**Hand-over after the visit: walking robot for leg-control research**

A university lab and its partner groups study balance and fast stepping. They want a bipedal walking robot with point feet, no ankles or arms, and three driven axes in each leg. We expect to build five a year. The groups would pay about 120,000 euros each.

What they need:

- Every joint: 100 N m peak, 42 N m lasting, 570 degrees a second. Top speed and peak torque needn't come together.
- Thigh 75 degrees forward and 30 back; knee bend 105; legs 25 outward and 15 inward.
- The controller must know the torque at each joint, and hard landings mustn't damage the drives.
- Human scale: at least 800 mm from hip to floor. Standing, at most 1.8 m to the top of the lifting eye and 600 mm wide.
- About 20 kg without its tether, so that students can handle it.
- Each foot reports floor contact below 20 N.
- 40 hours of walking between services.

What it must fit:

- A 48 V, 30 A supply and an EtherCAT computer, both standing outside, with a 1 kHz control cycle.
- A gantry hook, through a DIN 580 M10 eye. A fall into the line pulls with 1,100 N.
- The lab's guide boom: two 12 mm pins, running fore and aft, 480 mm apart.
- Motion capture with lit markers, at least four visible from the front.

It works indoors on a dry, clean floor. Someone standing behind it must be able to stop it by hand. After a stop it may sag into the line.

We design, turn, mill and assemble in house. Our suppliers cast, forge, weld, bend tube, cut and fold sheet, mould plastic and rubber, print, grind, cut gears, wind springs, coat, and make circuit boards.

The designer's answer:

## What a step asks of a joint

At the estimated 22.9 kg the robot weighs 225 N. On one foot, 42 N m holds it while the load passes up to 42 / 225 = 0.19 m from the knee. The 100 N m is for landing and push-off. One joint at 42 N m and full speed (9.95 rad/s) puts out 418 W, so the 1,440 W supply can't feed more than three at once.

The load cases are peak torque at each joint, a landing beyond that, and 1,100 N on the eye.

## Choices that set the layout

| Choice | Taken | Also weighed | Why it loses |
|---|---|---|---|
| Joint drive | Small motor on a ball screw | Large motor, 6:1 gears | Needs 16.7 N m. At the small motor's 2.1 N m per 0.267 kg that is 2.1 kg each, 12.7 kg for six |
| Hip and knee | Ropes on pulleys | Lever and link | At 52.5 degrees either side a 40 mm lever keeps 61% of its arm: 4,100 N and 2.9 N m at the motor, which gives 2.1 |
| Abduction | Lever and link | Ropes | The swing is only 50 degrees, so the arm stays long, and a link needs no tensioning |
| Knee motor | Top of the thigh, 72 mm below the hip | At the knee, 465 mm below | About 40 times the inertia about the hip |
| Hip yoke | Bearings front and rear, 225 mm apart | A pair on one side, 50 mm apart | Hip torque loads each with 2,000 N instead of 444 N |

## One drive, six times

The price aim rules out a special drive for each joint. One set of motor, screw and springs gives 30 alike a year; the end blocks, the carriage's lower plate, the stops and the output differ between roped and linked drives.

The motor (70 x 10 mm, 0.75 N m lasting, 2.1 N m peak, 7,000 rpm) sits directly on a 12 x 4 mm screw.

- **Hip and knee:** the pulleys have a 40 mm pitch radius. 100 N m takes 2,500 N, and 2,500 x 0.004 / (2π x 0.9) = 1.77 N m. Full speed is 398 mm/s, or 5,970 rpm. 42 N m takes 0.74 N m.
- **Abduction:** the 45 mm lever's effective arm falls to 39.6 mm at full inward swing. There 100 N m takes 2,525 N and 1.79 N m, and 42 N m takes 0.75 N m, all that the motor has. At the longest arm full speed takes 6,720 rpm.

Two angular contact bearings of 5.35 kN hold the screw. Each carriage runs on two 10 mm guide rods, with rubber rings at the ends of its stroke.

## Measuring torque and surviving a landing

The nut pushes the carriage through four die springs, two on each side, 4 x 219 = 876 N/mm together. They yield 2.85 mm at 2,500 N, and a linear potentiometer reads that as torque. Fitted at 33 mm from a free 38 mm, all four stay pressed until collars stop the nut at 4.5 mm and 3,940 N. At the knee that is 6.4 degrees of give.

## Ropes at hip and knee

Two 3 mm ropes run side by side, one on each side of the screw, so they don't tip the carriage. Each carries 1,250 N at peak and breaks at 5,900 N. The pulleys measure 26.7 rope diameters.

The upper idlers can carry four strands, 5,000 N. An A-shaped strut takes this down to the foot block: 2,500 / (10 x 6) = 42 MPa in each leg. As pinned columns 180 mm long they would buckle at π² x 71,000 x 180 / 180² = 3,900 N.

The knee drive is also the thigh's core. Two dowels a side, 42 mm apart, pass knee torque to the 5 mm rails: 100 / (2 x 0.042) = 1,190 N each.

## A torso of two plates

Two 5 mm frames stand 194 mm apart with the abduction drives upright between them, which keeps the width down. The links pull 72 mm behind the hip axis, so the rear bearing takes three quarters of the force. Side walls carry the rest across to the front frame. The yoke bends under this load, so it hangs in spherical bearings.

A bridge carries the eye. If its ends hold no moment, it sees 550 x 86 / (2 x 9 x 10² / 6) = 158 MPa beside its windows; 6061-T6 yields at about 240 MPa.

## A point foot that feels the floor

A rubber half-ball of 17 mm radius sits on a plunger with 1.2 mm of travel. The switch closes after 0.8 mm, at 1.3 x 7.8 = 10 N of spring force plus its own few newtons. Then a flange lands and takes the weight.

The shank is a 25 x 21 mm carbon tube. Peak knee torque means 222 N at the foot, and 222 x 348 / 770 = 100 MPa where the tube leaves its upper spigot.

## Leads and power

Leg looms are clipped on both sides of a joint and cross it on its axis, clear of the ropes. Separate power and data sockets of different sizes hang from the pelvis. A gateway links EtherCAT to six driver boards. Above 54 V a chopper puts braking energy into a resistor.

## Made without tooling, but for one mould

| Pieces | Material | Process and what it asks |
|---|---|---|
| Frames, thigh and hip rails | 7075-T6 sheet | Laser, then drilled; flat, windows with rounded corners |
| Side walls | 6061-T6, 8 mm | Laser; thick enough for threads in the edges |
| Bridge, pelvis, lifting and boom brackets | 6061-T6 | Milled from plate |
| Drive blocks, carriage plates, yoke bases, gables, cheeks | 7075-T6 | Milled; bearing seats open to one face |
| Drums, pulleys, sheaves, trunnions | 7075-T6 | Turned; running surfaces in one chucking |
| Motor housings, feet, plungers | 6061-T6 | Turned |
| Push rods | Stainless steel 303 | Turned |
| Panels; pads | ABS; foam | Laser from sheet |
| Wire ports, marker stand | PA12 | Powder printing |
| Stop sleeves; buffers | Acetal; NBR | Turned; laser from sheet |
| Foot tips | Natural rubber | Pressed in a two-part mould |

Motors, screws, springs, bearings, rod ends, ropes, sensors and shank tubes are bought.

## Building and service

1. Set the foot switches before the tubes close over them.
2. Build the hip and abduction drives on the bench and the knee drives on their knee forks, then add the thigh rails and yokes.
3. Build the torso on the rear frame and close it with the front one.
4. Offer up the legs, slide on the front gables, pin the links, then slide on the rear gables.
5. Rig the ropes last and set them to 400 N. Screw adjusters at both ends let them be renewed without opening a drive.

## Check against the brief

- **100 N m peak, 570 degrees/s:** torque met by calculation at every joint, with 1.79 of 2.1 N m at 90% screw efficiency. Speed isn't settled: 12 mm x 6,720 rpm = 80,600, where many ground screws stop at 70,000; the screw's maker must confirm it.
- **42 N m lasting:** missed by a little as drawn; abduction has no reserve at full inward swing, and hip and knee have 1%. Friction in guides and ropes isn't counted and will use that up, so the motor needs more lasting torque before release.
- **Ranges:** met for one leg at a time: thigh 85 forward and 35 back, knee 120, leg 30 out and 20 in. Full inward swing needs the other leg swung out of the way. Both legs 25 out together is met too. The hip drives lean towards each other there, and with cap screws at the top of their inner rails they would meet at a sum of 49 degrees. Button heads are 2.25 mm lower: each drive then reaches 135.2 mm inward from an axis 137 mm off the middle, which leaves 2 x (137 - 135.2) = 3.6 mm at a sum of 50, where the controller stops. They touch at 51. The springs give about 4 degrees at peak torque, so a landing on fully spread legs can still push the drives together; that is to be tested. At 29 degrees each motor cover reaches 37.5 cos 29° + 238 sin 29° = 148 mm inward, so the hip axes must first move out by more than 11 mm.
- **Known torque, hard landings:** to be tested. Ropes, idler struts, rails and shank must first be worked out for 3,940 x 0.04 = 158 N m, where the collars meet, and beyond.
- **Hip to floor:** met, 915 mm.
- **Height and width:** met, 1,589 mm over the eye and 504 mm over the boom brackets.
- **20 kg:** missed. The estimate is 8.3 + 2 x (3.5 + 3.2 + 0.6) = 22.9 kg, the price of six full drives. Smaller ones would miss the 42 N m, so before release the buyer must answer: will 22.9 kg do, if two students lift it?
- **Contact below 20 N:** about 12 N expected; to be tested with a leaning shank.
- **40 hours between services:** to be tested. The ropes are the wearing part, due for renewal at 50 hours or the first broken wire.
- **48 V, 30 A:** not shown. A 30 A fuse guards the supply, but all six joints can't work hard at once; the power of fast stepping is still to be worked out.
- **1 kHz cycle:** to be tested, once the data rate of the drivers' shared RS-485 bus is worked out.
- **1,100 N fall:** met by calculation, with a DIN 580 M10 eye and 158 MPa in the bridge, against 240 at yield.
- **Boom pins:** missed as drawn. The holes are 480 mm apart, but at 12 mm they leave 12 mm pins no play; the boom brackets need larger ones.
- **Markers:** met, five visible from the front.
- **Hand stop:** met, a latching button high on the back. There are no brakes, so the robot sags into the line.
- **Dry lab:** met; the drives are open and wouldn't suit dust or wet.
- **Price:** not costed. The shared drive, flat laser-cut plates, 6061 where loads allow and a single mould serve it.

design.py (build123d, millimetres) builds the pieces and their assembly, and ends with product, the parts list, where each made piece names the folder of its shop programs. Its other words: bodies: what moves as one, the first standing still; joins: how the copies of a body hold; joints: a tree, each at 0 in the pose drawn; flexible: thin and springy; stops: copies that meet at the end of a range; loops: pins that close a linkage; couples: gears, screws, belts and cables; followers: pushed along until they touch; springs: their two ends; cables: drawn only; order: each copy with the way it comes from, and how far; show: about six seconds of the product at work; yearly: how many are made in a year; spec: the ratings, loads, sizes and flows of such a product; drives: what moves each axis; balances: it walks, flies, swims or balances; tolerances: datums, sizes and fits that matter, by piece. Part 1 of 4:

FILE: design.py
"""A point-foot biped: a flat torso and two legs of three axes, each driven by the same ball-screw series elastic actuator."""

import math
from collections import defaultdict

from build123d import *


# ---------------------------------------------------------------- axes
HIP_X = 137  # centre plane to each abduction axis
HIP_DROP = 128  # abduction axis to hip flexion axis
THIGH = 465  # hip to knee, along the ball screw
SHANK = 450  # knee to the tip of the foot
PULLEY_R = 40  # pitch radius at hip and knee; each ball screw is tangent to its pulley
RANGES = {"abduction": (-20, 30), "hip": (-35, 85), "knee": (0, 120)}
# The hip actuators lean inward as the legs spread, and meet at 51 degrees of both abductions together; the controller stops that sum at 50.
POSE = {"left": {"abduction": 3.5, "hip": 28, "knee": 43}, "right": {"abduction": 7.5, "hip": 44, "knee": 72}}
SIDES = {"left": 1, "right": -1}
RATED, PEAK, SPEED = 42, 100, 570  # N m, N m and degrees a second at every joint

# ---------------------------------------------------------------- fasteners and fits
PITCH = {3: 0.5, 4: 0.7, 5: 0.8, 6: 1, 8: 1.25, 10: 1.5}
CLEAR = {3: 3.4, 4: 4.5, 5: 5.5}
CAP_HEAD = {3: (5.5, 3, 2.5), 4: (7, 4, 3), 5: (8.5, 5, 4)}  # ISO 4762: diameter, height, key
SUNK = 2.24  # ISO 10642 head, in diameters
CBORE_D, CBORE_H = 9.5, 5.4  # counterbore for M5
DOWEL_D, DOWEL_L, DOWEL_IN = 4, 10, 6
LEAD_IN, THREAD_L = 0.4, 12.5  # THREAD_L: depth of the blind M5 threads
PRESS, CUP_PRESS, JOURNAL = 0.025, 0.04, 0.006  # interference: a bearing's outer ring (N7), a needle bearing's drawn cup, an inner ring (k5)
BEARINGS = {"6904": (20, 37, 9), "6902": (15, 28, 7), "7000": (10, 26, 8), "688": (8, 16, 5), "GE12": (12, 22, 7)}
SWIVEL_BALL, SWIVEL_PROUD = 18, 1.5  # GE12: the inner ring's sphere, and how far it stands out of the outer ring
SHIM_T = 0.5  # chosen at assembly: the motor housing just nips its thrust bearings, and hip and knee keep 0.05 to 0.1 of end float
MAGNET_D, MAGNET_H = 6, 2.5
ENCODER_D, ENCODER_H, ENCODER_EAR, ENCODER_EARS, ENCODER_HOLE = 36, 9, 3, 23, 3.1  # the close holes centre it within 0.1

# ---------------------------------------------------------------- actuator; z runs up the screw from the foot block's underside, +y to its back
BLOCK_W, BLOCK_FRONT, BLOCK_BACK, STRUT_BACK = 102, -20, 40, 46  # the abduction actuators' blocks end at BLOCK_BACK, the roped ones' behind the idler strut
FOOT_T, HEAD_Z, HEAD_T, HEAD_WING, HEAD_BOSS = 10, 262, 16, 12, 46  # the head block is thick only under the motor
HEAD_TOP = HEAD_Z + HEAD_T
# The foot block takes the idlers' load, and passes the joint's torque on: at the hip to the yoke base under it, in the thigh to the rails by two dowels a side.
# The head block takes only the screw's thrust, in line with the guide rods, which set it.
SIDE_SCREWS, RAIL_DOWELS, WALL_DOWEL = (-12, 28), (-3, 39), 8  # in the blocks' ends, for the rails and the side walls
DOWEL_SLOT = 5  # in a thigh rail the front dowel has a slot, whose flanks take the torque
BACK_SCREW_X, BACK_DOWEL_X = 11.5, 45  # in the blocks' backs, for the frame
FORK_X, FORK_SCREWS, FORK_DOWEL = 28.5, (-12, 30), 12  # through the foot block, for the knee cheeks
DECK_X = 19  # threads in the foot block, by which a finished actuator is screwed to the yoke from below
ROD_X, ROD_D, ROD_SEAT = 35, 10, 3
ROD_L = HEAD_Z - FOOT_T + 2 * ROD_SEAT
BUSH_D, BUSH_FLANGE, BUSH_LIP = 12, 18, 1
SCREW_D, SCREW_LEAD = 12, 4
NUT_D, NUT_L, NUT_FLANGE, NUT_FLAT, NUT_FLANGE_T, NUT_CIRCLE = 24, 40, 40, 30, 10, 32
PLATE_T, NUT_PLATE_T = 7, 8
SPRING_D, SPRING_BORE, SPRING_FREE, SPRING_L, SPRING_RATE = 25, 12.5, 38, 33, 219  # ISO 10243 die spring, N/mm
SPRING_TRAVEL = 4.5  # to the stop collars: 3940 N and a quarter of the free length, with all four springs still pressed
COLLAR_D, COLLAR_BORE, COLLAR_RELIEF, COLLAR_SPIGOT, COLLAR_SEAT = 22, 14, 18, 17, 5  # the relief spares the nut's wipers
CARRIAGE_L = 2 * PLATE_T + 2 * SPRING_L + NUT_PLATE_T
TIE_X, TIE_Y, TIE_D, TIE_SEAT, TIE_THREAD = 25, 18, 8, 1, 15.5  # the tie rods' screws take hold 4 before the springs do, and draw the carriage shut
TIE_L = CARRIAGE_L - 2 * PLATE_T + 2 * TIE_SEAT
SENSOR_Y, SENSOR_D, SENSOR_L = -19, 12, 44  # reads the springs' deflection
BUFFER_D, BUFFER_T, BUFFER_GRIP = 18, 5, 0.3  # end stops of 90 Shore A on the rods; 6.9 MPa at peak force, at which they yield 1.4, with room for 2.8
SLEEVE_D, SLEEVE_L, SLEEVE_FLANGE_T, SLEEVE_LAND, SLEEVE_GRIP = 14, 67, 4, 10, 0.08  # the flange backs the whole buffer, and the land is pressed on the rod
OVERRUN = 0.5  # from the end of a joint's range to its buffers
CARRIAGE_LOW = FOOT_T + BUFFER_T + BUSH_LIP + OVERRUN
THRUST_Z, THRUST_LIP, THRUST_COLLAR = HEAD_Z + 2, 21, 13
THRUST_TOP = THRUST_Z + 2 * BEARINGS["7000"][2]
STATOR_D, STATOR_BORE, STACK, ROTOR_BORE, AIR_GAP = 70, 51, 10, 40, 0.6
HOUSING_D, HOUSING_H, HOUSING_FLOOR, HOUSING_RIM, STACK_Z = 74, 30, 4, 5, 10
HOUSING_CIRCLE, COVER_W, COVER_CORNER, COVER_CIRCLE, COVER_T, COVER_SPIGOT = 36, 75, 24, 78, 2, 2
LEAD_D, LEAD_Y, GROMMET_HOLE = 6, 27, 9  # the motor lead leaves the cover here
MOTOR_TOP = HEAD_TOP + HOUSING_H + COVER_T
HUB_L, HUB_SEAT, KEY_W, KEY_L, KEY_SUNK, KEYWAY = 12, 6, 3, 8, 1.8, 1.4  # DIN 6885 key
CUP_D, CUP_H, CUP_SEAT = 10, 9, 4  # centres the motor encoder's magnet and keeps it off the steel
# Two 7 x 19 wire ropes lie side by side. Each breaks at 5.9 kN and carries 1250 N at peak torque. They are set to 400 N, which keeps both strands tight
# up to the rated torque, and renewed after 50 hours of walking or at the first broken wire.
ROPE_D, ROPE_X, GROOVE_W = 3, 17, 3.15
ADJUSTER_L, ADJUSTER_OUT, ADJUSTER_HEAD = 20, 9, 4  # one at each end of a rope; over their lock nuts they leave 11.6 of take-up in all
IDLER_R, IDLER_Z, IDLER_T, IDLER_W, AXLE_D, AXLE_L, NEEDLE_D = PULLEY_R, 232, 6, 24, 10, 40, 14  # sheaves and pulleys are 26.7 ropes across
SHEAVE_T, SHEAVE_RIM, PULLEY_RIM, ANCHOR_D, ANCHOR_L = 8, 3, 3, 6, 9
# The idlers stand on a strut of their own, which takes their 5000 N straight down to the foot block. A pin steadies it, and slides in the head block.
STRUT_T, STRUT_LEG, STRUT_X, STRUT_FOOT_W, STRUT_TOP_W = 10, 6, 36, 12, 20
BRACKET_R, BRACKET_SEAT, BRACKET_TOP, BRACKET_LAP, STEADY_L, STEADY_HOLE = 11, 12, 19, 12, 24, 4.2  # seat and top are from the axle
STRUT_TOP = IDLER_Z - BRACKET_SEAT
STRUT_SCREW_Z = STRUT_TOP - 7

# ---------------------------------------------------------------- abduction drive
ABDUCTOR_Y, ABDUCTOR_LEAN, ABDUCTOR_AIM, ABDUCTOR_RISE = 72, 6, (94, -4), 112.5  # the hips' idlers swing in front of them
LEVER_R, LINK_L, BALL_W, PIN_D, PIN_L = 45, 66, 12, 8, 30
FORK_GAP, EAR_T, PIN_HOLE = BALL_W + 0.3, 8.8, PIN_D + 0.03  # a fork is 0.1 narrower than its pin's shoulder, so the nut doesn't pinch it
LEVER_W, LEVER_SCREW_X, LEVER_TOP, LEVER_SLOT, LEVER_ROW = 42, 16, 10, 38, 9
PUSH_ROD_SEAT = 2.5  # reamed in the push plate; PUSH_ROD_L stands out of it
PUSH_ROD_D, PUSH_ROD_L, PUSH_BUSH_D, PUSH_BUSH_FLANGE, CROSSHEAD_H, CROSSHEAD_WEB = 8, 61, 10, 15, 21, 8

# ---------------------------------------------------------------- torso; x across, z up from the abduction axes
FRAME_FRONT, FRAME_REAR = -82, ABDUCTOR_Y + BLOCK_BACK  # inner faces
FRAME_T, PANEL_T, PAD_T = 5, 1.5, 4
DEPTH = FRAME_REAR - FRAME_FRONT
PANEL_SIDE = [(74, -84, 8), (76, -12, 10), (122, 45, 20), (165, 80, 12), (165, 352, 35), (64, 438, 6), (63, 452, 5)]
FRAME_SIDE = [(68, -68, 8), (70, -24, 8), (161, -24, 24), (161, 352, 30), (61, 436, 8), (61, 450, 4)]
PANEL_SCREWS = [(154, 255), (103, 391), (63, -32)]
PADS = {"Top pad": (128, 71, [(0, 419.5)]), "Side pad": (58, 162, [(133, 156), (-133, 156)]), "Bottom pad": (107, 97, [(0, -34.5)])}
PORT_AT, PORT_D, PORT_HOLE = (122, 330), 32, 12
WIRE_HOLE_AT, WIRE_HOLE = (61, -3), 5  # for the lowest marker's wires
MARKERS_FRONT, MARKERS_REAR = [(151, 354), (-151, 354), (0, 306), (0, -76)], [(100, 290), (-100, 290)]
SPACER_AT, SPACER_D = (148, 350), 12
STRAP_W, STRAP_T, STRAP_DROP, STRAPS_Y = 4.8, 1.2, 14, (12, -4)  # cable ties hold each leg's harness under its spacer
BRIDGE_W, BRIDGE_T, BRIDGE_Z, BRIDGE_SCREW_X = 102, 10, 438, 44
PELVIS_W, PELVIS_T, PELVIS_Z, PELVIS_SCREW_X = 40, 10, -62, 14
SOCKETS = {"Power": (42, 20, 18), "Data": (90, 16, 14)}  # place, panel thread and coupling thread: neither plug fits the other's socket
WALL_T, WALL_BAR, WALL_FOOT, WALL_ARM = 8, 6, -90, 240  # side walls; heights are along the abduction actuators
WALL_REAR_SCREWS, WALL_FRONT_SCREWS = (-80, -44, 94, 256), (247, 271)
LIFT_H, LIFT_T, LIFT_SCREW_X, STAND_H = 50, 18, 34, 20
BOOM_T, BOOM_SCREWS, BOOM_EYE = 8, [(144, 160), (153, 182), (144, 204)], (240, 176)
STOP_AT, STOP_ROOM = (0, 345), 24  # high on the back, away from the hips; the rear frame backs the panel all round the stop button
IMU_Z, IMU_SCREW_X, GATEWAY_Z, GATEWAY_SCREW, MARKER_BOX_SCREW, RESISTOR_Y, RESISTOR_SCREW = 5, 18, 165, 30, 18, -40, 29
CUT_OUT_TAB, CUT_OUT_REACH = 1.3, 13.5  # the brake resistor's thermal switch, in a TO-220 case
STANDOFF_H, BOARD_T, CASE_FLANGE = 6, 1.6, 4
DRIVER_W, DRIVER_L, POWER_W, POWER_L, BOARD_MARGIN, POWER_Z = 56, 80, 100, 128, 4, 32
DRIVERS_AT = {"knee": (90, 308), "hip": (30, 308), "abduction": (30, 392)}
DRIVER_PLUGS = {"power": (-20.5, -28.3), "motor": (3.9, -31), "bus in": (-14.5, 35.5), "bus out": (-4.5, 35.5), "spring": (5, 35.5), "foot": (14, 35.5), "rotor": (23.5, 26), "joint": (23.5, 14.5)}
POWER_PLUGS = {"inlet": (0, -54), "fuse": (20, -34), "brake": (31, 19), "tether": (-26, -59), "inertial": (-45.5, -47), "markers": (-45.5, -38), "gateway": (-45.5, -28.5), "stop": (-45.5, -17),
               "cut-out": (-45.5, -7.5), "outlets": [(x, y) for y in (34, 44, 54) for x in (30, -30)]}

# ---------------------------------------------------------------- hip yoke; from the abduction axis, x outward on the left leg
BASE_Z, BASE_T, BASE_W, NECK_W = -72, 10, 136, 52
GABLE_W, GABLE_GAP, GABLE_SCREW_X, GABLE_DOWEL_X = 118, 7, 20, 50
CHEEK_T, CHEEK_SCREW_Y, CHEEK_R, LIP_D = 11, 26, 28, 33
CAP_D, GABLE_EYE, GABLE_EYE_Z = 33, 7, 27  # the front bearing's cap, and the hole over it
GABLE_FRONT, GABLE_REAR = FRAME_FRONT - FRAME_T - GABLE_GAP, FRAME_REAR + FRAME_T + GABLE_GAP
TRUNNION_FLANGE, TRUNNION_T, TRUNNION_PILOT, TRUNNION_CIRCLE, TRUNNION_BORE = 44, 5, 24, 34, 14
HIP_SOLID, TORSO_SOLID = 5, 15  # the bore stops this far short of the journal's end
HIP_RAIL_T = 3

# ---------------------------------------------------------------- thigh and shank
RAIL_T, RAIL_GAP, RAIL_BACK, THIGH_FOOT = 5, 1, 44, 365
CHEEK_X = BLOCK_W / 2 + RAIL_T + RAIL_GAP
DRUM_D, DRUM_CIRCLE, DRUM_END, DRUM_HOLLOW, DRUM_GROOVES = 64, 54, 12, 60, (ROPE_X, -ROPE_X)  # the drum is hollow
DRUM_HOLES = {0: 20, 30: 14, -30: 14}  # rings of four holes: place along the drum, diameter
ANCHOR = {joint: sum(RANGES[joint]) / 2 for joint in ("hip", "knee")}  # the ropes' anchors lie at the pulley's bottom in mid-range
KNEE_CHEEK_T, KNEE_LIP_D, KNEE_HUB_W, KNEE_CIRCLE = 9, 25, 26, 36
KNEE_BORE = BEARINGS["6902"][0] + 0.03  # with room for retaining compound
KNEE_WIRE_WAY, WIRE_BUSH_L, LINER_D, LINER_BORE, LINER_L, LINER_AT = 6, 8, 5, 3.5, 4.5, 2.4  # the foot switch's wires leave along the knee axis
KNEE_CHEEK_X = FORK_X - KNEE_CHEEK_T / 2
BRACE_D, BRACE_AT = 28, (18, -402)
TUBE_D, TUBE_BORE, TUBE_START, SPIGOT_L, GLUE_GAP, WIRE_WAY = 25, 21, 52, 50, 0.1, 10  # the tube is bonded on spigots
FOOT_D, FOOT_H, FOOT_SPIGOT_L, TIP_R = 36, 18, 30, 17
# The tip sits on a plunger that slides in the foot until its flange lands. The switch feels only that stroke; heights are from the tip's centre.
PLUNGER_BOSS_D, PLUNGER_BOSS_H, PLUNGER_FLANGE, PLUNGER_TRAVEL = 22, 5, 3, 1.2
STEM_D, STEM_H, STEM_NOSE_D, STEM_NOSE_H, STEM_BUSH_D, STEM_BUSH_L = 14, 29, 10, 3, 16, 8
FOOT_PIN_D, FOOT_PIN_Z, FOOT_PIN_HOLE, FOOT_BORE, FOOT_CEILING = 3, 14.5, 4.5, 14.5, 38
FOOT_LOW = PLUNGER_FLANGE + PLUNGER_TRAVEL

# ---------------------------------------------------------------- cable clips, which grip the leads on both sides of every joint and keep them outside the rails
CLIPS = {"Lead clip": (3, 1, 6.5, 6, 3), "Twin clip": (5, 1, 6.5, 7, 3), "Loom clip": (11, 1.5, 10, 11.5, 4)}  # bore, band, width, screw to bore, thread
SENSOR_CLIP, RAIL_CLIPS = (-14, 178), [(38.5, 52), (38.5, 220)]  # their screws on the rails, as y and z of the actuator
HIP_CLIP, CHEEK_CLIP, EDGE_CLIP_Y, DECK_CLIP, WALL_CLIP = (33, -61.5), (-9, 66), 11.5, (44, 72), (22, -60)  # on thigh rail, knee cheek, yoke base and side wall

UP, DOWN = (Align.CENTER, Align.CENTER, Align.MIN), (Align.CENTER, Align.CENTER, Align.MAX)
X, Y, Z = Vector(1, 0, 0), Vector(0, 1, 0), Vector(0, 0, 1)


# ================================================================ features
def at(origin, z=Z, x=None):
    """A place whose z axis points along z."""
    return Plane(origin=origin, z_dir=z, x_dir=x if x is not None else X if abs(Vector(z).X) < 0.9 else Y).location


def both(points):
    """Points and their mirror images in x."""
    return [(s * p[0], *p[1:]) for p in points for s in (1, -1)]


def level(points, z):
    return [(x, y, z) for x, y in points]


def mirrored(side):
    """The corners of a symmetric outline, from those of its +x side."""
    return [*side, *[(-x, y, r) for x, y, r in reversed(side) if x]]


def circle_of(d, count=4, start=45):
    return [(d / 2 * math.cos(math.radians(start + k * 360 / count)), d / 2 * math.sin(math.radians(start + k * 360 / count))) for k in range(count)]


HOUSING_SCREWS = circle_of(HOUSING_CIRCLE, 4, 0)


def rounded(corners, r=0):
    """A face from corners (x, y, radius); a corner without a radius takes r."""
    with BuildSketch() as sketch:
        with BuildLine():
            FilletPolyline(*[c[:2] for c in corners], radius=[c[2] if len(c) > 2 else r for c in corners], close=True)
        make_face()
    face = sketch.face()
    return face if face.normal_at().Z > 0 else -face


def turned(profile):
    """A solid of revolution about z, from points (radius, z)."""
    with BuildPart() as part:
        with BuildSketch(Plane.XZ):
            Polygon(*profile, align=None)
        revolve(axis=Axis.Z)
    return part.part


def bore(d, depth, lead_in=0):
    Cylinder(d / 2, depth, align=DOWN, mode=Mode.SUBTRACT)
    if lead_in:
        Cone(d / 2, d / 2 + lead_in, lead_in, align=DOWN, mode=Mode.SUBTRACT)


def tapped(d, depth):
    """A blind thread, and the tap drill's hole under it."""
    bore(d, depth)
    bore(d - PITCH[d], depth + 3 * PITCH[d])


def counterbored(depth):
    bore(CLEAR[5], depth)
    bore(CBORE_D, CBORE_H)


def countersunk(d, depth):
    bore(CLEAR[d], depth)
    Cone(CLEAR[d] / 2, SUNK * d / 2, (SUNK * d - CLEAR[d]) / 2, align=DOWN, mode=Mode.SUBTRACT)


def bearing_seat(size, thickness, lip, encoder=True):
    """A seat from the face at z = 0, a lip that touches the outer ring only, and the encoder's threads."""
    with Locations(at((0, 0, 0), -Z)):
        bore(BEARINGS[size][1] - PRESS, BEARINGS[size][2], LEAD_IN)
        bore(lip, thickness)
    if encoder:
        with Locations((0, ENCODER_EARS, thickness), (0, -ENCODER_EARS, thickness)):
            bore(3, thickness)


def rope_groove(pitch_r, z):
    with BuildSketch(Plane.XZ) as groove:
        with Locations((pitch_r - ROPE_D / 2 + 5, z)):
            SlotOverall(10, GROOVE_W)
    revolve(groove.sketch, axis=Axis.Z, mode=Mode.SUBTRACT)


def anchor_hole(z):
    """Takes the nipple that is swaged on the middle of the rope: a light press, which a pull on the rope undoes"""
    with Locations(at((PULLEY_R + PULLEY_RIM, 0, z), X)):
        bore(ANCHOR_D - 0.01, ANCHOR_L + 1)


def post(d, length, thread, depth, edge=0.3):
    """A round bar with a thread in each end."""
    with BuildPart() as part:
        Cylinder(d / 2, length, align=UP)
        chamfer(part.edges().filter_by(GeomType.CIRCLE), edge)
        with Locations(at((0, 0, length)), at((0, 0, 0), -Z)):
            tapped(thread, depth)
    return part.part


def ring(d, inner, length, edge=0):
    with BuildPart() as part:
        Cylinder(d / 2, length, align=UP)
        Cylinder(inner / 2, length, align=UP, mode=Mode.SUBTRACT)
        if edge:
            chamfer(part.edges().filter_by(GeomType.CIRCLE), edge)
    return part.part


def block_mountings(z, roped, dowels):
    """Threads and dowel holes in the ends of an actuator block, and in the back of one that is screwed to the frame."""
    for s in (1, -1):
        end, back = lambda y: at((s * BLOCK_W / 2, y, z), s * X), lambda x: at((s * x, BLOCK_BACK, z), Y)
        with Locations(*map(end, SIDE_SCREWS), *[back(BACK_SCREW_X)] * (not roped)):
            tapped(5, THREAD_L)
        if dowels:
            with Locations(*map(end, RAIL_DOWELS) if roped else (end(WALL_DOWEL), back(BACK_DOWEL_X))):
                bore(DOWEL_D, DOWEL_IN + 1)


# ================================================================ actuator pieces
def foot_block(side, windows, roped):
    with BuildPart() as block:
        with BuildSketch():
            add(rounded(mirrored([(BLOCK_W / 2, BLOCK_FRONT, 3), *side])))
            add([rounded(corners, 4) for corners in windows], mode=Mode.SUBTRACT)
        extrude(amount=FOOT_T)
        with Locations((0, 0, FOOT_T)):
            bore(BEARINGS["688"][1], BEARINGS["688"][2] + 1, LEAD_IN)  # the tail bearing floats
            bore(13, FOOT_T)
            with Locations(*both([(ROD_X, 0)])):
                bore(ROD_D, ROD_SEAT, LEAD_IN)
            with Locations(*both([(ROPE_X, 0)])):
                bore(PUSH_BUSH_D, FOOT_T, LEAD_IN)  # ropes or push rods
            if roped:
                with Locations(*both([(FORK_X, y) for y in FORK_SCREWS])):
                    counterbored(FOOT_T)
                with Locations(*both([(DECK_X, y) for y in FORK_SCREWS])):
                    bore(5, FOOT_T)
                with Locations(*both([(FORK_X, FORK_DOWEL)])):
                    bore(DOWEL_D, FOOT_T)
        with Locations(*[at(p, -Z) for p in both([(ROD_X, 0, 0)])]):
            countersunk(5, FOOT_T)
        if roped:
            with Locations(*[at(p, -Z) for p in both([(STRUT_X, IDLER_R, 0)])]):
                counterbored(FOOT_T)
        block_mountings(FOOT_T / 2, roped, dowels=True)
    return block.part


def make_foot_block():
    side = [(BLOCK_W / 2, STRUT_BACK, 1.5), (26, STRUT_BACK, 3), (17, 36, 6)]
    return foot_block(side, [[(-21, 11), (21, 11), (21, 23), (-21, 23)]], roped=True)


def make_abduction_foot_block():
    windows = [[(x0, 11), (x1, 11), (x1, y), (x0, y)] for x0, x1, y in ((-33, -18, 33), (-14, 14, 23), (18, 33, 33))]
    return foot_block([(BLOCK_W / 2, BLOCK_BACK, 1.5)], windows, roped=False)


def head_block(back, roped):
    front = [(10, -24, 12), (20, BLOCK_FRONT, 12), (BLOCK_W / 2, BLOCK_FRONT, 3)]
    with BuildPart() as block:
        extrude(rounded(mirrored(front + back)), HEAD_T)
        with Locations(*both([((HEAD_BOSS + BLOCK_W) / 2, 0, HEAD_WING)])):
            Box(BLOCK_W, BLOCK_W, HEAD_T, align=UP, mode=Mode.SUBTRACT)
        with Locations(*both([(ROD_X, 0, HEAD_WING)])):
            counterbored(HEAD_WING)
        with Locations((0, 0, HEAD_T)):
            bore(BEARINGS["7000"][1], HEAD_TOP - THRUST_Z, LEAD_IN)
            bore(THRUST_LIP, HEAD_T)
            with Locations(*HOUSING_SCREWS):
                bore(4, HEAD_T)
            if roped:
                with Locations((0, IDLER_R)):
                    bore(STEADY_HOLE, HEAD_T)
        with Locations(*[at(p, -Z) for p in both([(ROD_X, 0, 0)])]):
            bore(ROD_D, ROD_SEAT, LEAD_IN)
        block_mountings(HEAD_WING / 2, roped, dowels=False)
    return block.part


def make_head_block():
    """The idlers turn in the notches, which leave a rope room to be rolled on over their rims."""
    return head_block([(BLOCK_W / 2, 34, 1.5), (40, 34, 1.5), (40, 10, 4.5), (29, 10, 5), (24, 5, 5), (13, 5, 4.5), (13, 18, 8), (5.5, 27, 8), (5.5, STRUT_BACK, 5)], roped=True)


def make_abduction_head_block():
    return head_block([(BLOCK_W / 2, BLOCK_BACK, 1.5), (40, BLOCK_BACK, 1.5), (40, 11, 5), (16, 11, 5), (16, BLOCK_BACK, 1.5)], roped=False)


def make_tie_rod():
    return post(TIE_D, TIE_L, 4, TIE_THREAD)


def carriage_end(hole):
    """z = 0 is the outer face."""
    with BuildPart() as plate:
        extrude(rounded(mirrored([(0, -27, 40), (29, -24, 6), (48, -9, 8), (48, 9, 8), (29, 24, 6), (19, 24, 5), (10, 14, 6)])), PLATE_T)
        with Locations((0, 0, PLATE_T)):
            bore(COLLAR_SPIGOT, PLATE_T, LEAD_IN)
            with Locations(*both([(ROD_X, 0)])):
                bore(BUSH_D, PLATE_T)
            with Locations(*both([(ROPE_X, 0)])):
                bore(hole, PLATE_T)
            with GridLocations(2 * TIE_X, 2 * TIE_Y, 2, 2):
                bore(TIE_D + 0.2, TIE_SEAT)
            with Locations((0, SENSOR_Y)):
                bore(8, PLATE_T)  # M8 for the spring sensor
        with Locations(*[at(p, -Z) for p in both([(ROD_X, 0, 0)])]):
            bore(BUSH_D, 1, LEAD_IN)
        with Locations(at((0, 0, 0), -Z)), GridLocations(2 * TIE_X, 2 * TIE_Y, 2, 2):
            countersunk(4, PLATE_T)  # flush, so that only the bushes meet the buffers
    return plate.part


def make_carriage_plate():
    return carriage_end(6)  # M6 for the rope adjusters


def make_push_plate():
    with BuildPart() as plate:
        add(carriage_end(CLEAR[5]))
        with Locations(*[at(p, -Z) for p in both([(ROPE_X, 0, 0)])]):
            bore(PUSH_ROD_D, PUSH_ROD_SEAT, LEAD_IN)  # sets each push rod in line with its bush
    return plate.part


def make_nut_plate():
    with BuildPart() as plate:
        extrude(rounded(mirrored([(9, -24, 8), (20, -12.5, 6), (48, -12.5, 12), (48, 12.5, 12), (20, 12.5, 6), (13, 20, 8)])), NUT_PLATE_T)
        with Locations((0, 0, NUT_PLATE_T)):
            bore(NUT_D + 0.1, NUT_PLATE_T, LEAD_IN)
            with Locations(*both([(ROD_X, 0)])):
                bore(BUSH_D, NUT_PLATE_T, LEAD_IN)
            with Locations(*circle_of(NUT_CIRCLE)):
                bore(4, NUT_PLATE_T)
            with Locations((0, SENSOR_Y)):
                bore(3, NUT_PLATE_T)
    return plate.part


def stop_collar(nut):
    """Meets the end of the ball nut, which stands so far out of its plate, when the springs have yielded SPRING_TRAVEL; z = 0 seats on a carriage plate"""
    r, high = (COLLAR_SPIGOT + PRESS) / 2, SPRING_L - SPRING_TRAVEL - nut
    with BuildPart() as collar:
        add(turned([(0, -COLLAR_SEAT), (r - 0.4, -COLLAR_SEAT), (r, 0.4 - COLLAR_SEAT), (r, 0), (COLLAR_D / 2, 0), (COLLAR_D / 2, high), (0, high)]))
        with Locations((0, 0, high)):
            bore(COLLAR_RELIEF, high - 2)
            bore(COLLAR_BORE, high + COLLAR_SEAT)
    return collar.part


def make_lower_stop_collar():
    return stop_collar(NUT_FLANGE_T)


def make_upper_stop_collar():
    return stop_collar(NUT_L - NUT_FLANGE_T - NUT_PLATE_T)


def make_motor_housing():
    with BuildPart() as housing:
        Cylinder(HOUSING_D / 2, HOUSING_H, align=UP)
        with BuildSketch(Plane.XY.offset(HOUSING_H)):
            RectangleRounded(COVER_W, COVER_W, COVER_CORNER)
        extrude(amount=-HOUSING_RIM)
        with Locations((0, 0, HOUSING_H)):
            bore(STATOR_D + 0.05, HOUSING_H - STACK_Z, LEAD_IN)  # the stator is bonded against this shoulder
            bore(STATOR_D - 2, HOUSING_H - HOUSING_FLOOR)
            bore(THRUST_LIP, HOUSING_H)
            with Locations(*circle_of(COVER_CIRCLE)):
                bore(3, HOUSING_RIM)
        with Locations(at((0, 0, 0), -Z)):
            bore(BEARINGS["7000"][1], THRUST_TOP + SHIM_T - HEAD_TOP, LEAD_IN)  # pilots on the upper thrust bearing and holds it down
        with Locations(*[(x, y, HOUSING_FLOOR) for x, y in HOUSING_SCREWS]):
            countersunk(4, HOUSING_FLOOR)
    return housing.part


def make_motor_cover():
    """z = 0 lies on the housing's rim."""
    with BuildPart() as cover:
        with BuildSketch():
            RectangleRounded(COVER_W, COVER_W, COVER_CORNER)
        extrude(amount=COVER_T)
        Cylinder(STATOR_D / 2 - 0.05, COVER_SPIGOT, align=DOWN)
        with BuildSketch():
            for s in (1, -1):
                add(rounded([(-30, s * 7), (30, s * 7), (25, s * 19), (0, s * 34.7, 6.5), (-25, s * 19)], 4.5))
        extrude(amount=-COVER_SPIGOT, mode=Mode.SUBTRACT)
        with Locations((0, 0, COVER_T)):
            bore(CUP_D + 2, COVER_T + COVER_SPIGOT)
            with Locations(*circle_of(COVER_CIRCLE)):
                bore(CLEAR[3], COVER_T)
            with Locations(*both([(ENCODER_EARS, 0)])):
                bore(3, COVER_T + COVER_SPIGOT)
            with Locations((0, LEAD_Y)):
                bore(GROMMET_HOLE, COVER_T)
    return cover.part


def make_rotor_hub():
    """z = 0 bears on the upper thrust bearing."""
    r, top, keyway = ROTOR_BORE / 2 - 0.02, HUB_SEAT + STACK + 4, BEARINGS["7000"][0] / 2 + KEYWAY
    with BuildPart() as hub:
        add(turned([(0, 0), (7.5, 0), (7.5, 4), (r + 2, 4), (r + 2, HUB_SEAT), (r, HUB_SEAT), (r, top - 0.5), (r - 0.5, top), (0, top)]))
        with Locations((0, 0, top)):
            bore(34, top - HUB_L)
            bore(BEARINGS["7000"][0], top)
        with Locations((keyway / 2, 0, 0)):
            Box(keyway, KEY_W, HUB_L, align=UP, mode=Mode.SUBTRACT)  # DIN 6885 keyway
    return hub.part


def make_magnet_cup():
    """Slips over the stub on the ball screw's end; z = 0 is its lower face"""
    with BuildPart() as cup:
        Cylinder(CUP_D / 2, CUP_H, align=UP)
        with Locations((0, 0, CUP_H)):
            bore(MAGNET_D + 0.1, MAGNET_H)
        with Locations(at((0, 0, 0), -Z)):
            bore(MAGNET_D + 0.1, CUP_SEAT)
    return cup.part


def make_idler_strut():
    """x and y are the actuator's x and z. Both legs point at the idlers' axle"""
    leg, pad, high = lambda z, s: STRUT_X * (IDLER_Z - z) / (IDLER_Z - FOOT_T) + s * STRUT_LEG / 2, STRUT_FOOT_W / 2, FOOT_T + THREAD_L + 3.5
    crotch = IDLER_Z - (IDLER_Z - FOOT_T) * STRUT_LEG / 2 / STRUT_X
    side = [(0, crotch, 4.2), (leg(high + 8, -1), high + 8, 10), (STRUT_X - pad, high - 8, 10), (STRUT_X - pad, FOOT_T, 0.5), (STRUT_X + pad, FOOT_T, 0.5),
            (STRUT_X + pad, high - 3, 6), (leg(high + 4, 1), high + 4, 10), (STRUT_TOP_W / 2, 190, 30), (STRUT_TOP_W / 2, STRUT_TOP, 0.5)]
    with BuildPart() as strut:
        extrude(rounded(mirrored(side)), STRUT_T / 2, both=True)
        with Locations((0, STRUT_SCREW_Z, STRUT_T / 2)):
            bore(5, STRUT_T)
        with Locations(*[at(p, -Y) for p in both([(STRUT_X, FOOT_T, 0)])]):
            tapped(5, THREAD_L)
    return strut.part


def make_idler_bracket(stepped=True):
    """The axle's axis is z, and +y points to the head block. It sits on the strut's top and laps its back"""
    r, low = BRACKET_R, -BRACKET_SEAT - BRACKET_LAP
    with BuildPart() as bracket:
        extrude(rounded([(-r, low, 1), (r, low, 1), (r, 6, 12), (4.5, BRACKET_TOP, 1.5), (-4.5, BRACKET_TOP, 1.5), (-r, 6, 12)]), IDLER_W / 2, both=True)
        if stepped:
            with Locations((STRUT_T / 2 - r, low, 0)):
                Box(2 * r, 2 * BRACKET_LAP, IDLER_W, mode=Mode.SUBTRACT)
            with Locations(at((r, STRUT_SCREW_Z - IDLER_Z, 0), X)):
                bore(CLEAR[5], r - STRUT_T / 2)
        with Locations(at((0, 0, IDLER_W / 2)), at((0, 0, -IDLER_W / 2), -Z)):
            bore(NEEDLE_D - CUP_PRESS, IDLER_W, LEAD_IN)
        with Locations(at((0, BRACKET_TOP, 0), Y)):
            bore(DOWEL_D, DOWEL_IN + 1)
    return bracket.part


def make_idler_sheave():
    hub = ROPE_X - IDLER_W / 2 - 0.3
    with BuildPart() as sheave:
        Cylinder(IDLER_R + SHEAVE_RIM, IDLER_T)
        chamfer(sheave.edges().filter_by(GeomType.CIRCLE), 0.4)
        Cylinder(7.5, hub, align=DOWN)
        rope_groove(IDLER_R, 0)
        with Locations((0, 0, IDLER_T / 2)):
            bore(AXLE_D - 0.03, 2 * IDLER_T)
            with Locations(*circle_of(46, 5)):
                bore(24, IDLER_T)
    return sheave.part


def make_stop_sleeve():
    """z = 0 bears on the buffer ring, and the other end on the head block."""
    with BuildPart() as sleeve:
        add(turned([(0, 0), (BUFFER_D / 2, 0), (BUFFER_D / 2, SLEEVE_FLANGE_T), (SLEEVE_D / 2, SLEEVE_FLANGE_T + 2), (SLEEVE_D / 2, SLEEVE_L), (0, SLEEVE_L)]))
        with Locations((0, 0, SLEEVE_L)):
            bore(ROD_D + 0.2, SLEEVE_L - SLEEVE_LAND)
        with Locations(at((0, 0, 0), -Z)):
            bore(ROD_D - SLEEVE_GRIP, SLEEVE_L, LEAD_IN)
    return sleeve.part


def make_buffer_ring():
    return ring(BUFFER_D, ROD_D - BUFFER_GRIP, BUFFER_T)


# ================================================================ abduction drive
def make_push_rod():
    return post(PUSH_ROD_D - 0.03, PUSH_ROD_L + PUSH_ROD_SEAT, 5, THREAD_L, 0.5)


def make_push_rod_buffer():
    """Lies on the crosshead, and ends the leg's inward swing against the push rod's bush"""
    return ring(PUSH_BUSH_FLANGE, PUSH_ROD_D - BUFFER_GRIP, BUFFER_T)


def make_crosshead(slotted=True):
    """The pin's axis is z, and +y points to the actuator."""
    half, wide = FORK_GAP / 2 + EAR_T, ROPE_X + PUSH_BUSH_FLANGE / 2
    with BuildPart() as head:
        extrude(rounded(mirrored([(0, -13, 8.5), (wide, 12, 4), (wide, CROSSHEAD_H, 0.5)])), half, both=True)
        if slotted:
            with Locations((0, CROSSHEAD_H - CROSSHEAD_WEB - 20, 0)):
                Box(3 * wide, 40, FORK_GAP, mode=Mode.SUBTRACT)
        with Locations(at((0, 0, half)), at((0, 0, -half), -Z)):
            bore(PIN_HOLE, 2 * half, LEAD_IN)
        with Locations(*[at(p, Y) for p in both([(ROPE_X, CROSSHEAD_H, 0)])]):
            bore(CLEAR[5], CROSSHEAD_WEB)
    return head.part


def make_lever_fork(slotted=True):
    """The pin's axis is z, and the foot stands on the yoke base. One reamer goes through both ears before the slot parts them"""
    half = FORK_GAP / 2 + EAR_T
    with BuildPart() as fork:
        with BuildSketch():
            add(rounded(mirrored([(LEVER_W / 2, BASE_Z, 1), (LEVER_W / 2, BASE_Z + 16, 6), (9, LEVER_TOP, 8)])))
            add(rounded(mirrored([(10.5, BASE_Z + 8, 4.5), (10.5, BASE_Z + 15, 4.5), (16.5, BASE_Z + 23, 4.5), (7.5, -9, 5)])), mode=Mode.SUBTRACT)
        extrude(amount=half, both=True)
        if slotted:
            with Locations((0, LEVER_TOP, 0)):
                Box(2 * LEVER_W, 2 * LEVER_SLOT, FORK_GAP, mode=Mode.SUBTRACT)
        for s in (1, -1):
            with Locations(at((0, 0, s * half), s * Z)):
                bore(PIN_HOLE, 2 * half, LEAD_IN)
        with Locations(*[at(p, -Y) for p in both([(LEVER_SCREW_X, BASE_Z, z) for z in (LEVER_ROW, -LEVER_ROW)])]):
            tapped(5, THREAD_L)
        with Locations(*[at((0, BASE_Z, z), -Y) for z in (LEVER_ROW, -LEVER_ROW)]):
            bore(DOWEL_D, DOWEL_L)
    return fork.part


# ================================================================ hip yoke
LEVERS_Y = [ABDUCTOR_Y + s * LEVER_ROW for s in (1, -1)]
GABLES_Y = (GABLE_FRONT - CHEEK_T / 2, GABLE_REAR + CHEEK_T / 2)
BASE_ACTUATOR_SCREWS = both([(DECK_X, y - PULLEY_R) for y in FORK_SCREWS])
BASE_ACTUATOR_DOWELS = both([(FORK_X, FORK_DOWEL - PULLEY_R)])
BASE_CHEEK_SCREWS = both([(CHEEK_X + CHEEK_T / 2, y) for y in (CHEEK_SCREW_Y, -CHEEK_SCREW_Y)])
BASE_CHEEK_DOWELS = both([(CHEEK_X + CHEEK_T / 2, 0)])
BASE_LEVER_SCREWS = [(s * LEVER_SCREW_X - LEVER_R, y) for s in (1, -1) for y in LEVERS_Y]
BASE_LEVER_DOWELS = [(-LEVER_R, y) for y in LEVERS_Y]
BASE_GABLE_SCREWS = both([(GABLE_SCREW_X, y) for y in GABLES_Y])
BASE_GABLE_DOWELS = [(s * GABLE_DOWEL_X, y) for s, y in zip((1, -1), GABLES_Y)]
BASE_DOWELS = BASE_ACTUATOR_DOWELS + BASE_CHEEK_DOWELS + BASE_LEVER_DOWELS + BASE_GABLE_DOWELS


def make_left_yoke_base():
    """z = 0 is the upper face."""
    neck, bar, wide = NECK_W / 2, GABLE_W / 2, BASE_W / 2 + 1
    front, rear = [(bar, GABLE_FRONT - CHEEK_T, 1.5), (bar, GABLE_FRONT, 1.5), (neck, GABLE_FRONT, 5), (neck, -60, 8), (wide, -60, 10)], [(neck, GABLE_REAR, 5), (bar, GABLE_REAR, 1.5), (bar, GABLE_REAR + CHEEK_T, 1.5)]
    outer = [(wide, 48, 20), (52, ABDUCTOR_Y + 18, 4), (neck, ABDUCTOR_Y + 18, 8)]
    inner = [(wide, ABDUCTOR_Y + 17, 4), (neck + 16, ABDUCTOR_Y + 17, 15), (neck, FRAME_REAR - 4, 15)]  # flares from the lever into the neck
    windows = [(-23, -45, 23, -17), (34, -51, 50, -7), (-50, -51, -34, -7), (-4, 56, 34, 80), (-14, -88, 14, -62), (-10, 102, 14, 119)]
    with BuildPart() as base:
        with BuildSketch():
            add(rounded(front + outer + rear + [(-x, y, r) for x, y, r in reversed(front + inner + rear)]))
            for x0, y0, x1, y1 in windows:  # for the ropes, and to save weight
                add(rounded([(x0, y0), (x1, y0), (x1, y1), (x0, y1)], 4.5), mode=Mode.SUBTRACT)
            add(rounded([(-44, 8), (54, 8), (54, 47), (-22, 47), (-44, 24)], 4.5), mode=Mode.SUBTRACT)
        extrude(amount=-BASE_T)
        with Locations(*[at(p, -Z) for p in level(BASE_ACTUATOR_SCREWS, -BASE_T)]):
            counterbored(BASE_T)
        with Locations(*BASE_CHEEK_SCREWS):
            counterbored(BASE_T)
        with Locations(*BASE_LEVER_SCREWS, *BASE_GABLE_SCREWS):
            bore(CLEAR[5], BASE_T)
        with Locations(*BASE_DOWELS):
            bore(DOWEL_D, BASE_T)
        with Locations(DECK_CLIP):
            bore(4, BASE_T)
        with Locations(at((wide, EDGE_CLIP_Y, -BASE_T / 2), X)):
            tapped(4, 8.5)
    return base.part


def make_right_yoke_base():
    return mirror(make_left_yoke_base(), Plane.YZ)


def gable_plate(front):
    """z = 0 faces the torso. Both gables have spherical bearings, which the yoke's bending under the link's force doesn't load"""
    with BuildPart() as gable:
        extrude(rounded(mirrored([(GABLE_W / 2, BASE_Z, 1), (GABLE_W / 2, -12, 10), (36, -5, 14), (0, 51, 14)])), CHEEK_T)
        with BuildSketch(Plane.XY.offset(CHEEK_T)):
            add(rounded(mirrored([(15, -66, 4.5), (15, -30, 4.5)])))
            for s in (1, -1):
                add(rounded([(s * 25, -61), (s * 54, -61), (s * 54, -17), (s * 25, -12)], 4.5))
        extrude(amount=2.5 * front - CHEEK_T, mode=Mode.SUBTRACT)  # pockets in front, windows behind
        bearing_seat("GE12", CHEEK_T, SWIVEL_BALL + 1, encoder=not front)
        if front:
            with Locations((0, 0, CHEEK_T)):
                bore(CAP_D + 0.4, PANEL_T)
                with Locations((0, GABLE_EYE_Z)):
                    bore(GABLE_EYE, CHEEK_T)
        with Locations(*[at(p, -Y) for p in both([(GABLE_SCREW_X, BASE_Z, CHEEK_T / 2)])]):
            tapped(5, THREAD_L)
        with Locations(*[at(p, -Y) for p in both([(GABLE_DOWEL_X, BASE_Z, CHEEK_T / 2)])]):
            bore(DOWEL_D, DOWEL_IN + 1)
    return gable.part


def make_front_gable():
    return gable_plate(front=True)


def make_rear_gable():
    return gable_plate(front=False)


def make_bearing_cap():
    with BuildPart() as cap:
        Cylinder(CAP_D / 2, PANEL_T, align=UP)
    return cap.part


def make_hip_cheek():
    """z = 0 faces the thigh."""
    top = HIP_DROP + BASE_Z - BASE_T
    with BuildPart() as cheek:
        extrude(rounded(mirrored([(CHEEK_R - 2, -CHEEK_R, CHEEK_R - 3), (CHEEK_SCREW_Y + 7, top, 1)])), CHEEK_T)
        bearing_seat("6904", CHEEK_T, LIP_D)
        with Locations(*[at(p, Y) for p in both([(CHEEK_SCREW_Y, top, CHEEK_T / 2)])]):
            tapped(5, THREAD_L + 0.5)
        with Locations(at((0, top, CHEEK_T / 2), Y)):
            bore(DOWEL_D, DOWEL_IN + 1)
    return cheek.part


def trunnion(reach, d, length, solid):
    """z = 0 is the face that bears on the plate; the bearing sits against the shoulder at reach."""
    r, end = (d + JOURNAL) / 2, reach + length
    with BuildPart() as part:
        add(turned([(0, -TRUNNION_T), (TRUNNION_FLANGE / 2 - 0.55, -TRUNNION_T), (TRUNNION_FLANGE / 2 - 0.05, 0.5 - TRUNNION_T), (TRUNNION_FLANGE / 2 - 0.05, 0), (TRUNNION_PILOT / 2 - 0.02, 0),
                    (TRUNNION_PILOT / 2 - 0.02, reach - 0.3), (TRUNNION_PILOT / 2 - 0.32, reach), (r, reach), (r, end - 0.5), (r - 0.5, end), (0, end)]))
        with Locations((0, 0, end)):
            bore(MAGNET_D + 0.1, MAGNET_H)
        with Locations(at((0, 0, -TRUNNION_T), -Z)):
            bore(TRUNNION_BORE, end + TRUNNION_T - solid)
            with Locations(*circle_of(TRUNNION_CIRCLE, 4, 0)):
                bore(CLEAR[4], TRUNNION_T)
    return part.part


def make_torso_trunnion():
    """The yoke is held along its axis between the shoulders of two"""
    d, _, wide = BEARINGS["GE12"]
    return trunnion(FRAME_T + GABLE_GAP - SWIVEL_PROUD, d, wide + 2 * SWIVEL_PROUD, TORSO_SOLID)


def make_hip_trunnion():
    d, _, wide = BEARINGS["6904"]
    return trunnion(RAIL_T + RAIL_GAP - SHIM_T, d, wide + SHIM_T, HIP_SOLID)


def truss(x0, x1, y0, y1, bays, bar):
    """Triangular windows between x0 and x1, from y0 to y1."""
    step = (y1 - y0) / (bays + 1)
    ends = [(x1, x0) if k % 2 else (x0, x1) for k in range(bays)]
    return [rounded([(a, y0 + k * step + bar), (a, y0 + (k + 2) * step - bar), (b, y0 + (k + 1) * step)], 4) for k, (a, b) in enumerate(ends)]


BLOCKS_Z = (FOOT_T / 2, HEAD_Z + HEAD_WING / 2)


def rail_holes(foot, thickness, dowels, clips=()):
    """For an actuator whose foot block's underside lies at foot."""
    with Locations(*[(y, foot + z, thickness) for y in SIDE_SCREWS for z in BLOCKS_Z]):
        bore(CLEAR[5], thickness)
    with Locations(*[(y, foot + BLOCKS_Z[0], thickness) for y in dowels]):
        bore(DOWEL_D, thickness)
    for y, z in clips:
        with Locations((y, foot + z, thickness)):
            bore(3, thickness)


def make_hip_rail():
    """x and y are the actuator's y and z"""
    front, back, top = SIDE_SCREWS[0] - 7, SIDE_SCREWS[1] + 7, HEAD_Z + HEAD_WING + 1
    with BuildPart() as rail:
        with BuildSketch():
            add(rounded([(front, 0.4), (back, 0.4), (back, top), (front, top)], 3))
            add(truss(front + 7, back - 7, FOOT_T, HEAD_Z, 5, 5), mode=Mode.SUBTRACT)
        extrude(amount=HIP_RAIL_T)
        rail_holes(0, HIP_RAIL_T, RAIL_DOWELS[:1], [SENSOR_CLIP])
    return rail.part

# ================================================================ thigh
def make_left_thigh_rail():
    """The hip axis is z; x points to the rear, y up the thigh."""
    foot, r = -THIGH_FOOT, DRUM_D / 2 + 3
    with BuildPart() as rail:
        with BuildSketch():
            add(rounded([(BLOCK_FRONT, foot - 2, 4), (RAIL_BACK, foot - 2, 4), (RAIL_BACK, -90, 60), (r, -25, 60), (r, r, r - 0.5), (-r, r, r - 0.5), (-r, -25, 30), (BLOCK_FRONT, -70, 40)]))
            add(truss(BLOCK_FRONT + 8, RAIL_BACK - 8, foot + FOOT_T, foot + HEAD_Z, 5, 6), mode=Mode.SUBTRACT)
            add(rounded([(-19, -38), (r - 9, -38), (r - 9, -80), (-9, -80)], 6), mode=Mode.SUBTRACT)
            with Locations((RAIL_DOWELS[0], foot + BLOCKS_Z[0])):
                SlotOverall(DOWEL_SLOT, DOWEL_D, mode=Mode.SUBTRACT)
        extrude(amount=RAIL_T)
        rail_holes(foot, RAIL_T, RAIL_DOWELS[1:], [SENSOR_CLIP, *RAIL_CLIPS])
        with Locations((*HIP_CLIP, RAIL_T)):
            bore(4, RAIL_T)
        with Locations((0, 0, RAIL_T)):
            bore(TRUNNION_PILOT, RAIL_T)
            with Locations(*circle_of(TRUNNION_CIRCLE, 4, 0)):
                bore(4, RAIL_T)
            with Locations(*circle_of(DRUM_CIRCLE, 4, 45 + ANCHOR["hip"])):
                countersunk(5, RAIL_T)
    return rail.part


def make_right_thigh_rail():
    return mirror(make_left_thigh_rail(), Plane.YZ)


def make_hip_drum():
    """The hip axis is z, outward; the anchors lie on +x."""
    with BuildPart() as drum:
        Cylinder(DRUM_D / 2, BLOCK_W)
        for z in DRUM_GROOVES:
            with Locations((0, 0, z)):
                Cylinder(PULLEY_R + PULLEY_RIM, SHEAVE_T)
            rope_groove(PULLEY_R, z)
            anchor_hole(z)
        Cylinder(DRUM_HOLLOW / 2, BLOCK_W - 2 * DRUM_END, mode=Mode.SUBTRACT)
        for z, d in DRUM_HOLES.items():
            with Locations(*[at(way * DRUM_D / 2 + z * Z, way) for way in (X, Y, -X, -Y)]):
                bore(d, DRUM_D / 8)
        for s in (1, -1):
            with Locations(at((0, 0, s * BLOCK_W / 2), s * Z)):
                bore(TRUNNION_FLANGE, DRUM_END, LEAD_IN)
            with Locations(*[at((x, y, s * BLOCK_W / 2), s * Z) for x, y in circle_of(DRUM_CIRCLE)]):
                bore(5, DRUM_END)
    return drum.part


def make_left_knee_cheek():
    """The knee axis is z, and z = 0 faces the pulley; x points to the rear, y up the thigh."""
    top, front, back = THIGH - THIGH_FOOT, BLOCK_FRONT + 2 - PULLEY_R, STRUT_BACK - 1 - PULLEY_R
    with BuildPart() as cheek:
        with BuildSketch():
            add(rounded([(front, top, 1), (front, top - 20, 20), (-20, -CHEEK_R, CHEEK_R - 1), (37, -CHEEK_R, CHEEK_R - 1), (back, top - 25, 20), (back, top, 1)]))
            add(rounded([(-42, 53), (2, 53), (12, 29), (-33, 29)], 5), mode=Mode.SUBTRACT)
            add(rounded([(-46, 90), (-35, 90), (-35, 62), (-46, 62)], 4.5), mode=Mode.SUBTRACT)
        extrude(amount=KNEE_CHEEK_T)
        bearing_seat("6902", KNEE_CHEEK_T, KNEE_LIP_D)
        with Locations((BRACE_AT[0] - PULLEY_R, BRACE_AT[1] + THIGH, KNEE_CHEEK_T)):
            bore(CLEAR[5], KNEE_CHEEK_T)
        with Locations((*CHEEK_CLIP, KNEE_CHEEK_T)):
            bore(3, KNEE_CHEEK_T)
        with Locations(*[at((y - PULLEY_R, top, KNEE_CHEEK_T / 2), Y) for y in FORK_SCREWS]):
            tapped(5, THREAD_L + 0.5)
        with Locations(at((FORK_DOWEL - PULLEY_R, top, KNEE_CHEEK_T / 2), Y)):
            bore(DOWEL_D, DOWEL_IN + 1)
    return cheek.part


def make_right_knee_cheek():
    return mirror(make_left_knee_cheek(), Plane.YZ)


def make_knee_brace():
    with BuildPart() as brace:
        add(post(BRACE_D, 2 * KNEE_CHEEK_X, 5, THREAD_L, 1))
        with Locations(*level(circle_of(16.5, 6, 30), 2 * KNEE_CHEEK_X)):
            bore(7, 2 * KNEE_CHEEK_X)  # to save weight
    return brace.part


# ================================================================ shank
def make_knee_hub(spigot=True):
    """The knee axis is z; x points to the rear, -y down the shank."""
    with BuildPart() as hub:
        extrude(rounded(mirrored([(TUBE_D / 2 + 0.5, -TUBE_START, 0), (27, 24, 22)])), KNEE_HUB_W / 2, both=True)
        with Locations(at((0, -TUBE_START, 0), -Y)):
            if spigot:
                Cylinder(TUBE_BORE / 2 - GLUE_GAP, SPIGOT_L, align=UP)
            else:
                Box(TUBE_D + 1, KNEE_HUB_W, SPIGOT_L, align=UP)
        with Locations((0, 0, KNEE_HUB_W / 2)):
            bore(KNEE_BORE, KNEE_HUB_W, LEAD_IN)
            with Locations(*circle_of(KNEE_CIRCLE, 4, 270 - ANCHOR["knee"])):
                bore(5, KNEE_HUB_W)
        if spigot:
            with Locations(at((0, -TUBE_START - SPIGOT_L, 0), -Y)):
                bore(WIRE_WAY, SPIGOT_L + TUBE_START)  # takes the foot switch's wires up to the shaft
    return hub.part


def make_knee_pulley():
    """z = 0 is the rope's plane, and the anchor lies on +x."""
    with BuildPart() as pulley:
        Cylinder(PULLEY_R + PULLEY_RIM, SHEAVE_T)
        chamfer(pulley.edges().filter_by(GeomType.CIRCLE), 0.4)
        Cylinder(9.5, KNEE_CHEEK_X - ROPE_X - SHIM_T, align=UP)  # bears on the inner ring through a shim
        rope_groove(PULLEY_R, 0)
        anchor_hole(0)
        with Locations((0, 0, KNEE_CHEEK_X - ROPE_X - SHIM_T)):
            bore(KNEE_BORE, 2 * SHEAVE_T, LEAD_IN)
        with Locations((0, 0, SHEAVE_T / 2)):
            with Locations(*circle_of(KNEE_CIRCLE, 4, 0)):
                countersunk(5, SHEAVE_T)
            with Locations(*circle_of(50)):
                bore(20, SHEAVE_T)
    return pulley.part


KNEE_SHAFT_L = 2 * (KNEE_CHEEK_X + BEARINGS["6902"][2])


def make_knee_shaft():
    """The foot switch's wires come in from +x, and leave at the end that has no magnet."""
    with BuildPart() as shaft:
        Cylinder((BEARINGS["6902"][0] + JOURNAL) / 2, KNEE_SHAFT_L)
        chamfer(shaft.edges().filter_by(GeomType.CIRCLE), 0.5)
        with Locations((0, 0, KNEE_SHAFT_L / 2)):
            bore(MAGNET_D + 0.1, MAGNET_H)
        with Locations(at((0, 0, -KNEE_SHAFT_L / 2), -Z)):
            bore(KNEE_WIRE_WAY, KNEE_SHAFT_L / 2 + KNEE_WIRE_WAY)
        with Locations(at((BEARINGS["6902"][0] / 2 + JOURNAL, 0, 0), X)):
            bore(LINER_D, BEARINGS["6902"][0] / 2)
    return shaft.part


def make_foot():
    """z = 0 is the centre of the rubber tip."""
    r, neck, top = TUBE_BORE / 2 - GLUE_GAP, TUBE_D / 2 + 0.5, FOOT_H + FOOT_SPIGOT_L
    with BuildPart() as foot:
        add(turned([(0, FOOT_LOW), (FOOT_D / 2, FOOT_LOW), (FOOT_D / 2, FOOT_LOW + 1.5), (neck, FOOT_PIN_Z - 3), (neck, FOOT_H), (r, FOOT_H), (r, top - 0.5), (r - 0.5, top), (0, top)]))
        with Locations(at((0, 0, FOOT_LOW), -Z)):
            bore(STEM_BUSH_D, STEM_H - FOOT_LOW, LEAD_IN)
            bore(FOOT_BORE, FOOT_CEILING - FOOT_LOW)
            bore(8, top)  # M8 for the contact switch
        with Locations(at((0, neck, FOOT_PIN_Z), Y)):
            bore(FOOT_PIN_D, 2 * neck)
    return foot.part


def make_foot_plunger():
    """The cross pin keeps it in the foot, and lies free in its hole under load."""
    r, boss, nose, top = STEM_D / 2 - 0.01, PLUNGER_BOSS_D / 2, STEM_NOSE_D / 2, STEM_H + STEM_NOSE_H
    with BuildPart() as plunger:
        add(turned([(0, -PLUNGER_BOSS_H), (boss - 0.5, -PLUNGER_BOSS_H), (boss, 0.5 - PLUNGER_BOSS_H), (boss, 0), (FOOT_D / 2, 0), (FOOT_D / 2, PLUNGER_FLANGE), (r, PLUNGER_FLANGE),
                    (r, STEM_H - 0.4), (r - 0.4, STEM_H), (nose, STEM_H), (nose, top - 0.5), (nose - 0.5, top), (0, top)]))
        with Locations(at((0, STEM_D / 2, FOOT_PIN_Z - (FOOT_PIN_HOLE - FOOT_PIN_D) / 2), Y)):
            bore(FOOT_PIN_HOLE, STEM_D)
    return plunger.part


def make_foot_tip():
    with BuildPart() as tip:
        Sphere(TIP_R)
        split(bisect_by=Plane.XY, keep=Keep.BOTTOM)
        bore(PLUNGER_BOSS_D + 0.2, PLUNGER_BOSS_H)
    return tip.part


# ================================================================ torso
def abductor(s):
    """Where an abduction actuator stands in the torso."""
    return Pos(s * ABDUCTOR_AIM[0], ABDUCTOR_Y, ABDUCTOR_AIM[1]) * Rot(0, -s * ABDUCTOR_LEAN, 0) * Pos(0, 0, ABDUCTOR_RISE)


def on_frame(place, x, z):
    point = (place * Pos(x, 0, z)).position
    return point.X, point.Z


def board_holes(w, length):
    return [(x, y) for x in (w / 2 - BOARD_MARGIN, BOARD_MARGIN - w / 2) for y in (length / 2 - BOARD_MARGIN, BOARD_MARGIN - length / 2)]


FRAME_SCREWS = both([SPACER_AT, (BRIDGE_SCREW_X, BRIDGE_Z + BRIDGE_T / 2), (PELVIS_SCREW_X, PELVIS_Z + PELVIS_T / 2)])
FRAME_DOWELS = [(0, BRIDGE_Z + BRIDGE_T / 2), (0, PELVIS_Z + PELVIS_T / 2)]
ABDUCTOR_SCREWS = both([on_frame(abductor(1), s * BACK_SCREW_X, z) for s in (1, -1) for z in BLOCKS_Z])
ABDUCTOR_DOWELS = both([on_frame(abductor(1), BACK_DOWEL_X, BLOCKS_Z[0])])
WALL_X = (BLOCK_W + WALL_T) / 2
REAR_WALL_SCREWS, FRONT_WALL_SCREWS = (both([on_frame(abductor(1), WALL_X, z) for z in heights]) for heights in (WALL_REAR_SCREWS, WALL_FRONT_SCREWS))
POWER_POSTS = [(x, POWER_Z + z) for x, z in board_holes(POWER_W, POWER_L)]
TRUNNION_SCREWS = both([(HIP_X + x, z) for x, z in circle_of(TRUNNION_CIRCLE, 4, 0)])
DRIVER_POSTS = [(x + u, z + v) for x, z in both(DRIVERS_AT.values()) for u, v in board_holes(DRIVER_W, DRIVER_L)]
FRONT_WINDOWS = [[(7, 363), (53, 363), (53, 420), (7, 420)], [(67, 363), (98, 363), (94, 388), (67, 412)], [(7, 279), (53, 279), (53, 337), (7, 337)],
                 [(67, 279), (148, 279), (148, 337), (67, 337)], [(147, 38), (147, 264), (22, 264)], [(34, -11), (108, -11), (108, 20), (34, 20)]]
REAR_WINDOWS = [[(8, 388), (92, 388), (46, 430), (8, 430)], [(8, 215), (149, 215), (149, 336), (124, 360), (20, 364), (20, 328), (8, 314)], [(8, 120), (135, 126), (135, 199), (8, 199)],
                [(52, 22), (110, 24), (131, 45), (131, 106), (52, 102)], [(52, -14), (104, -14), (104, 10), (52, 10)]]
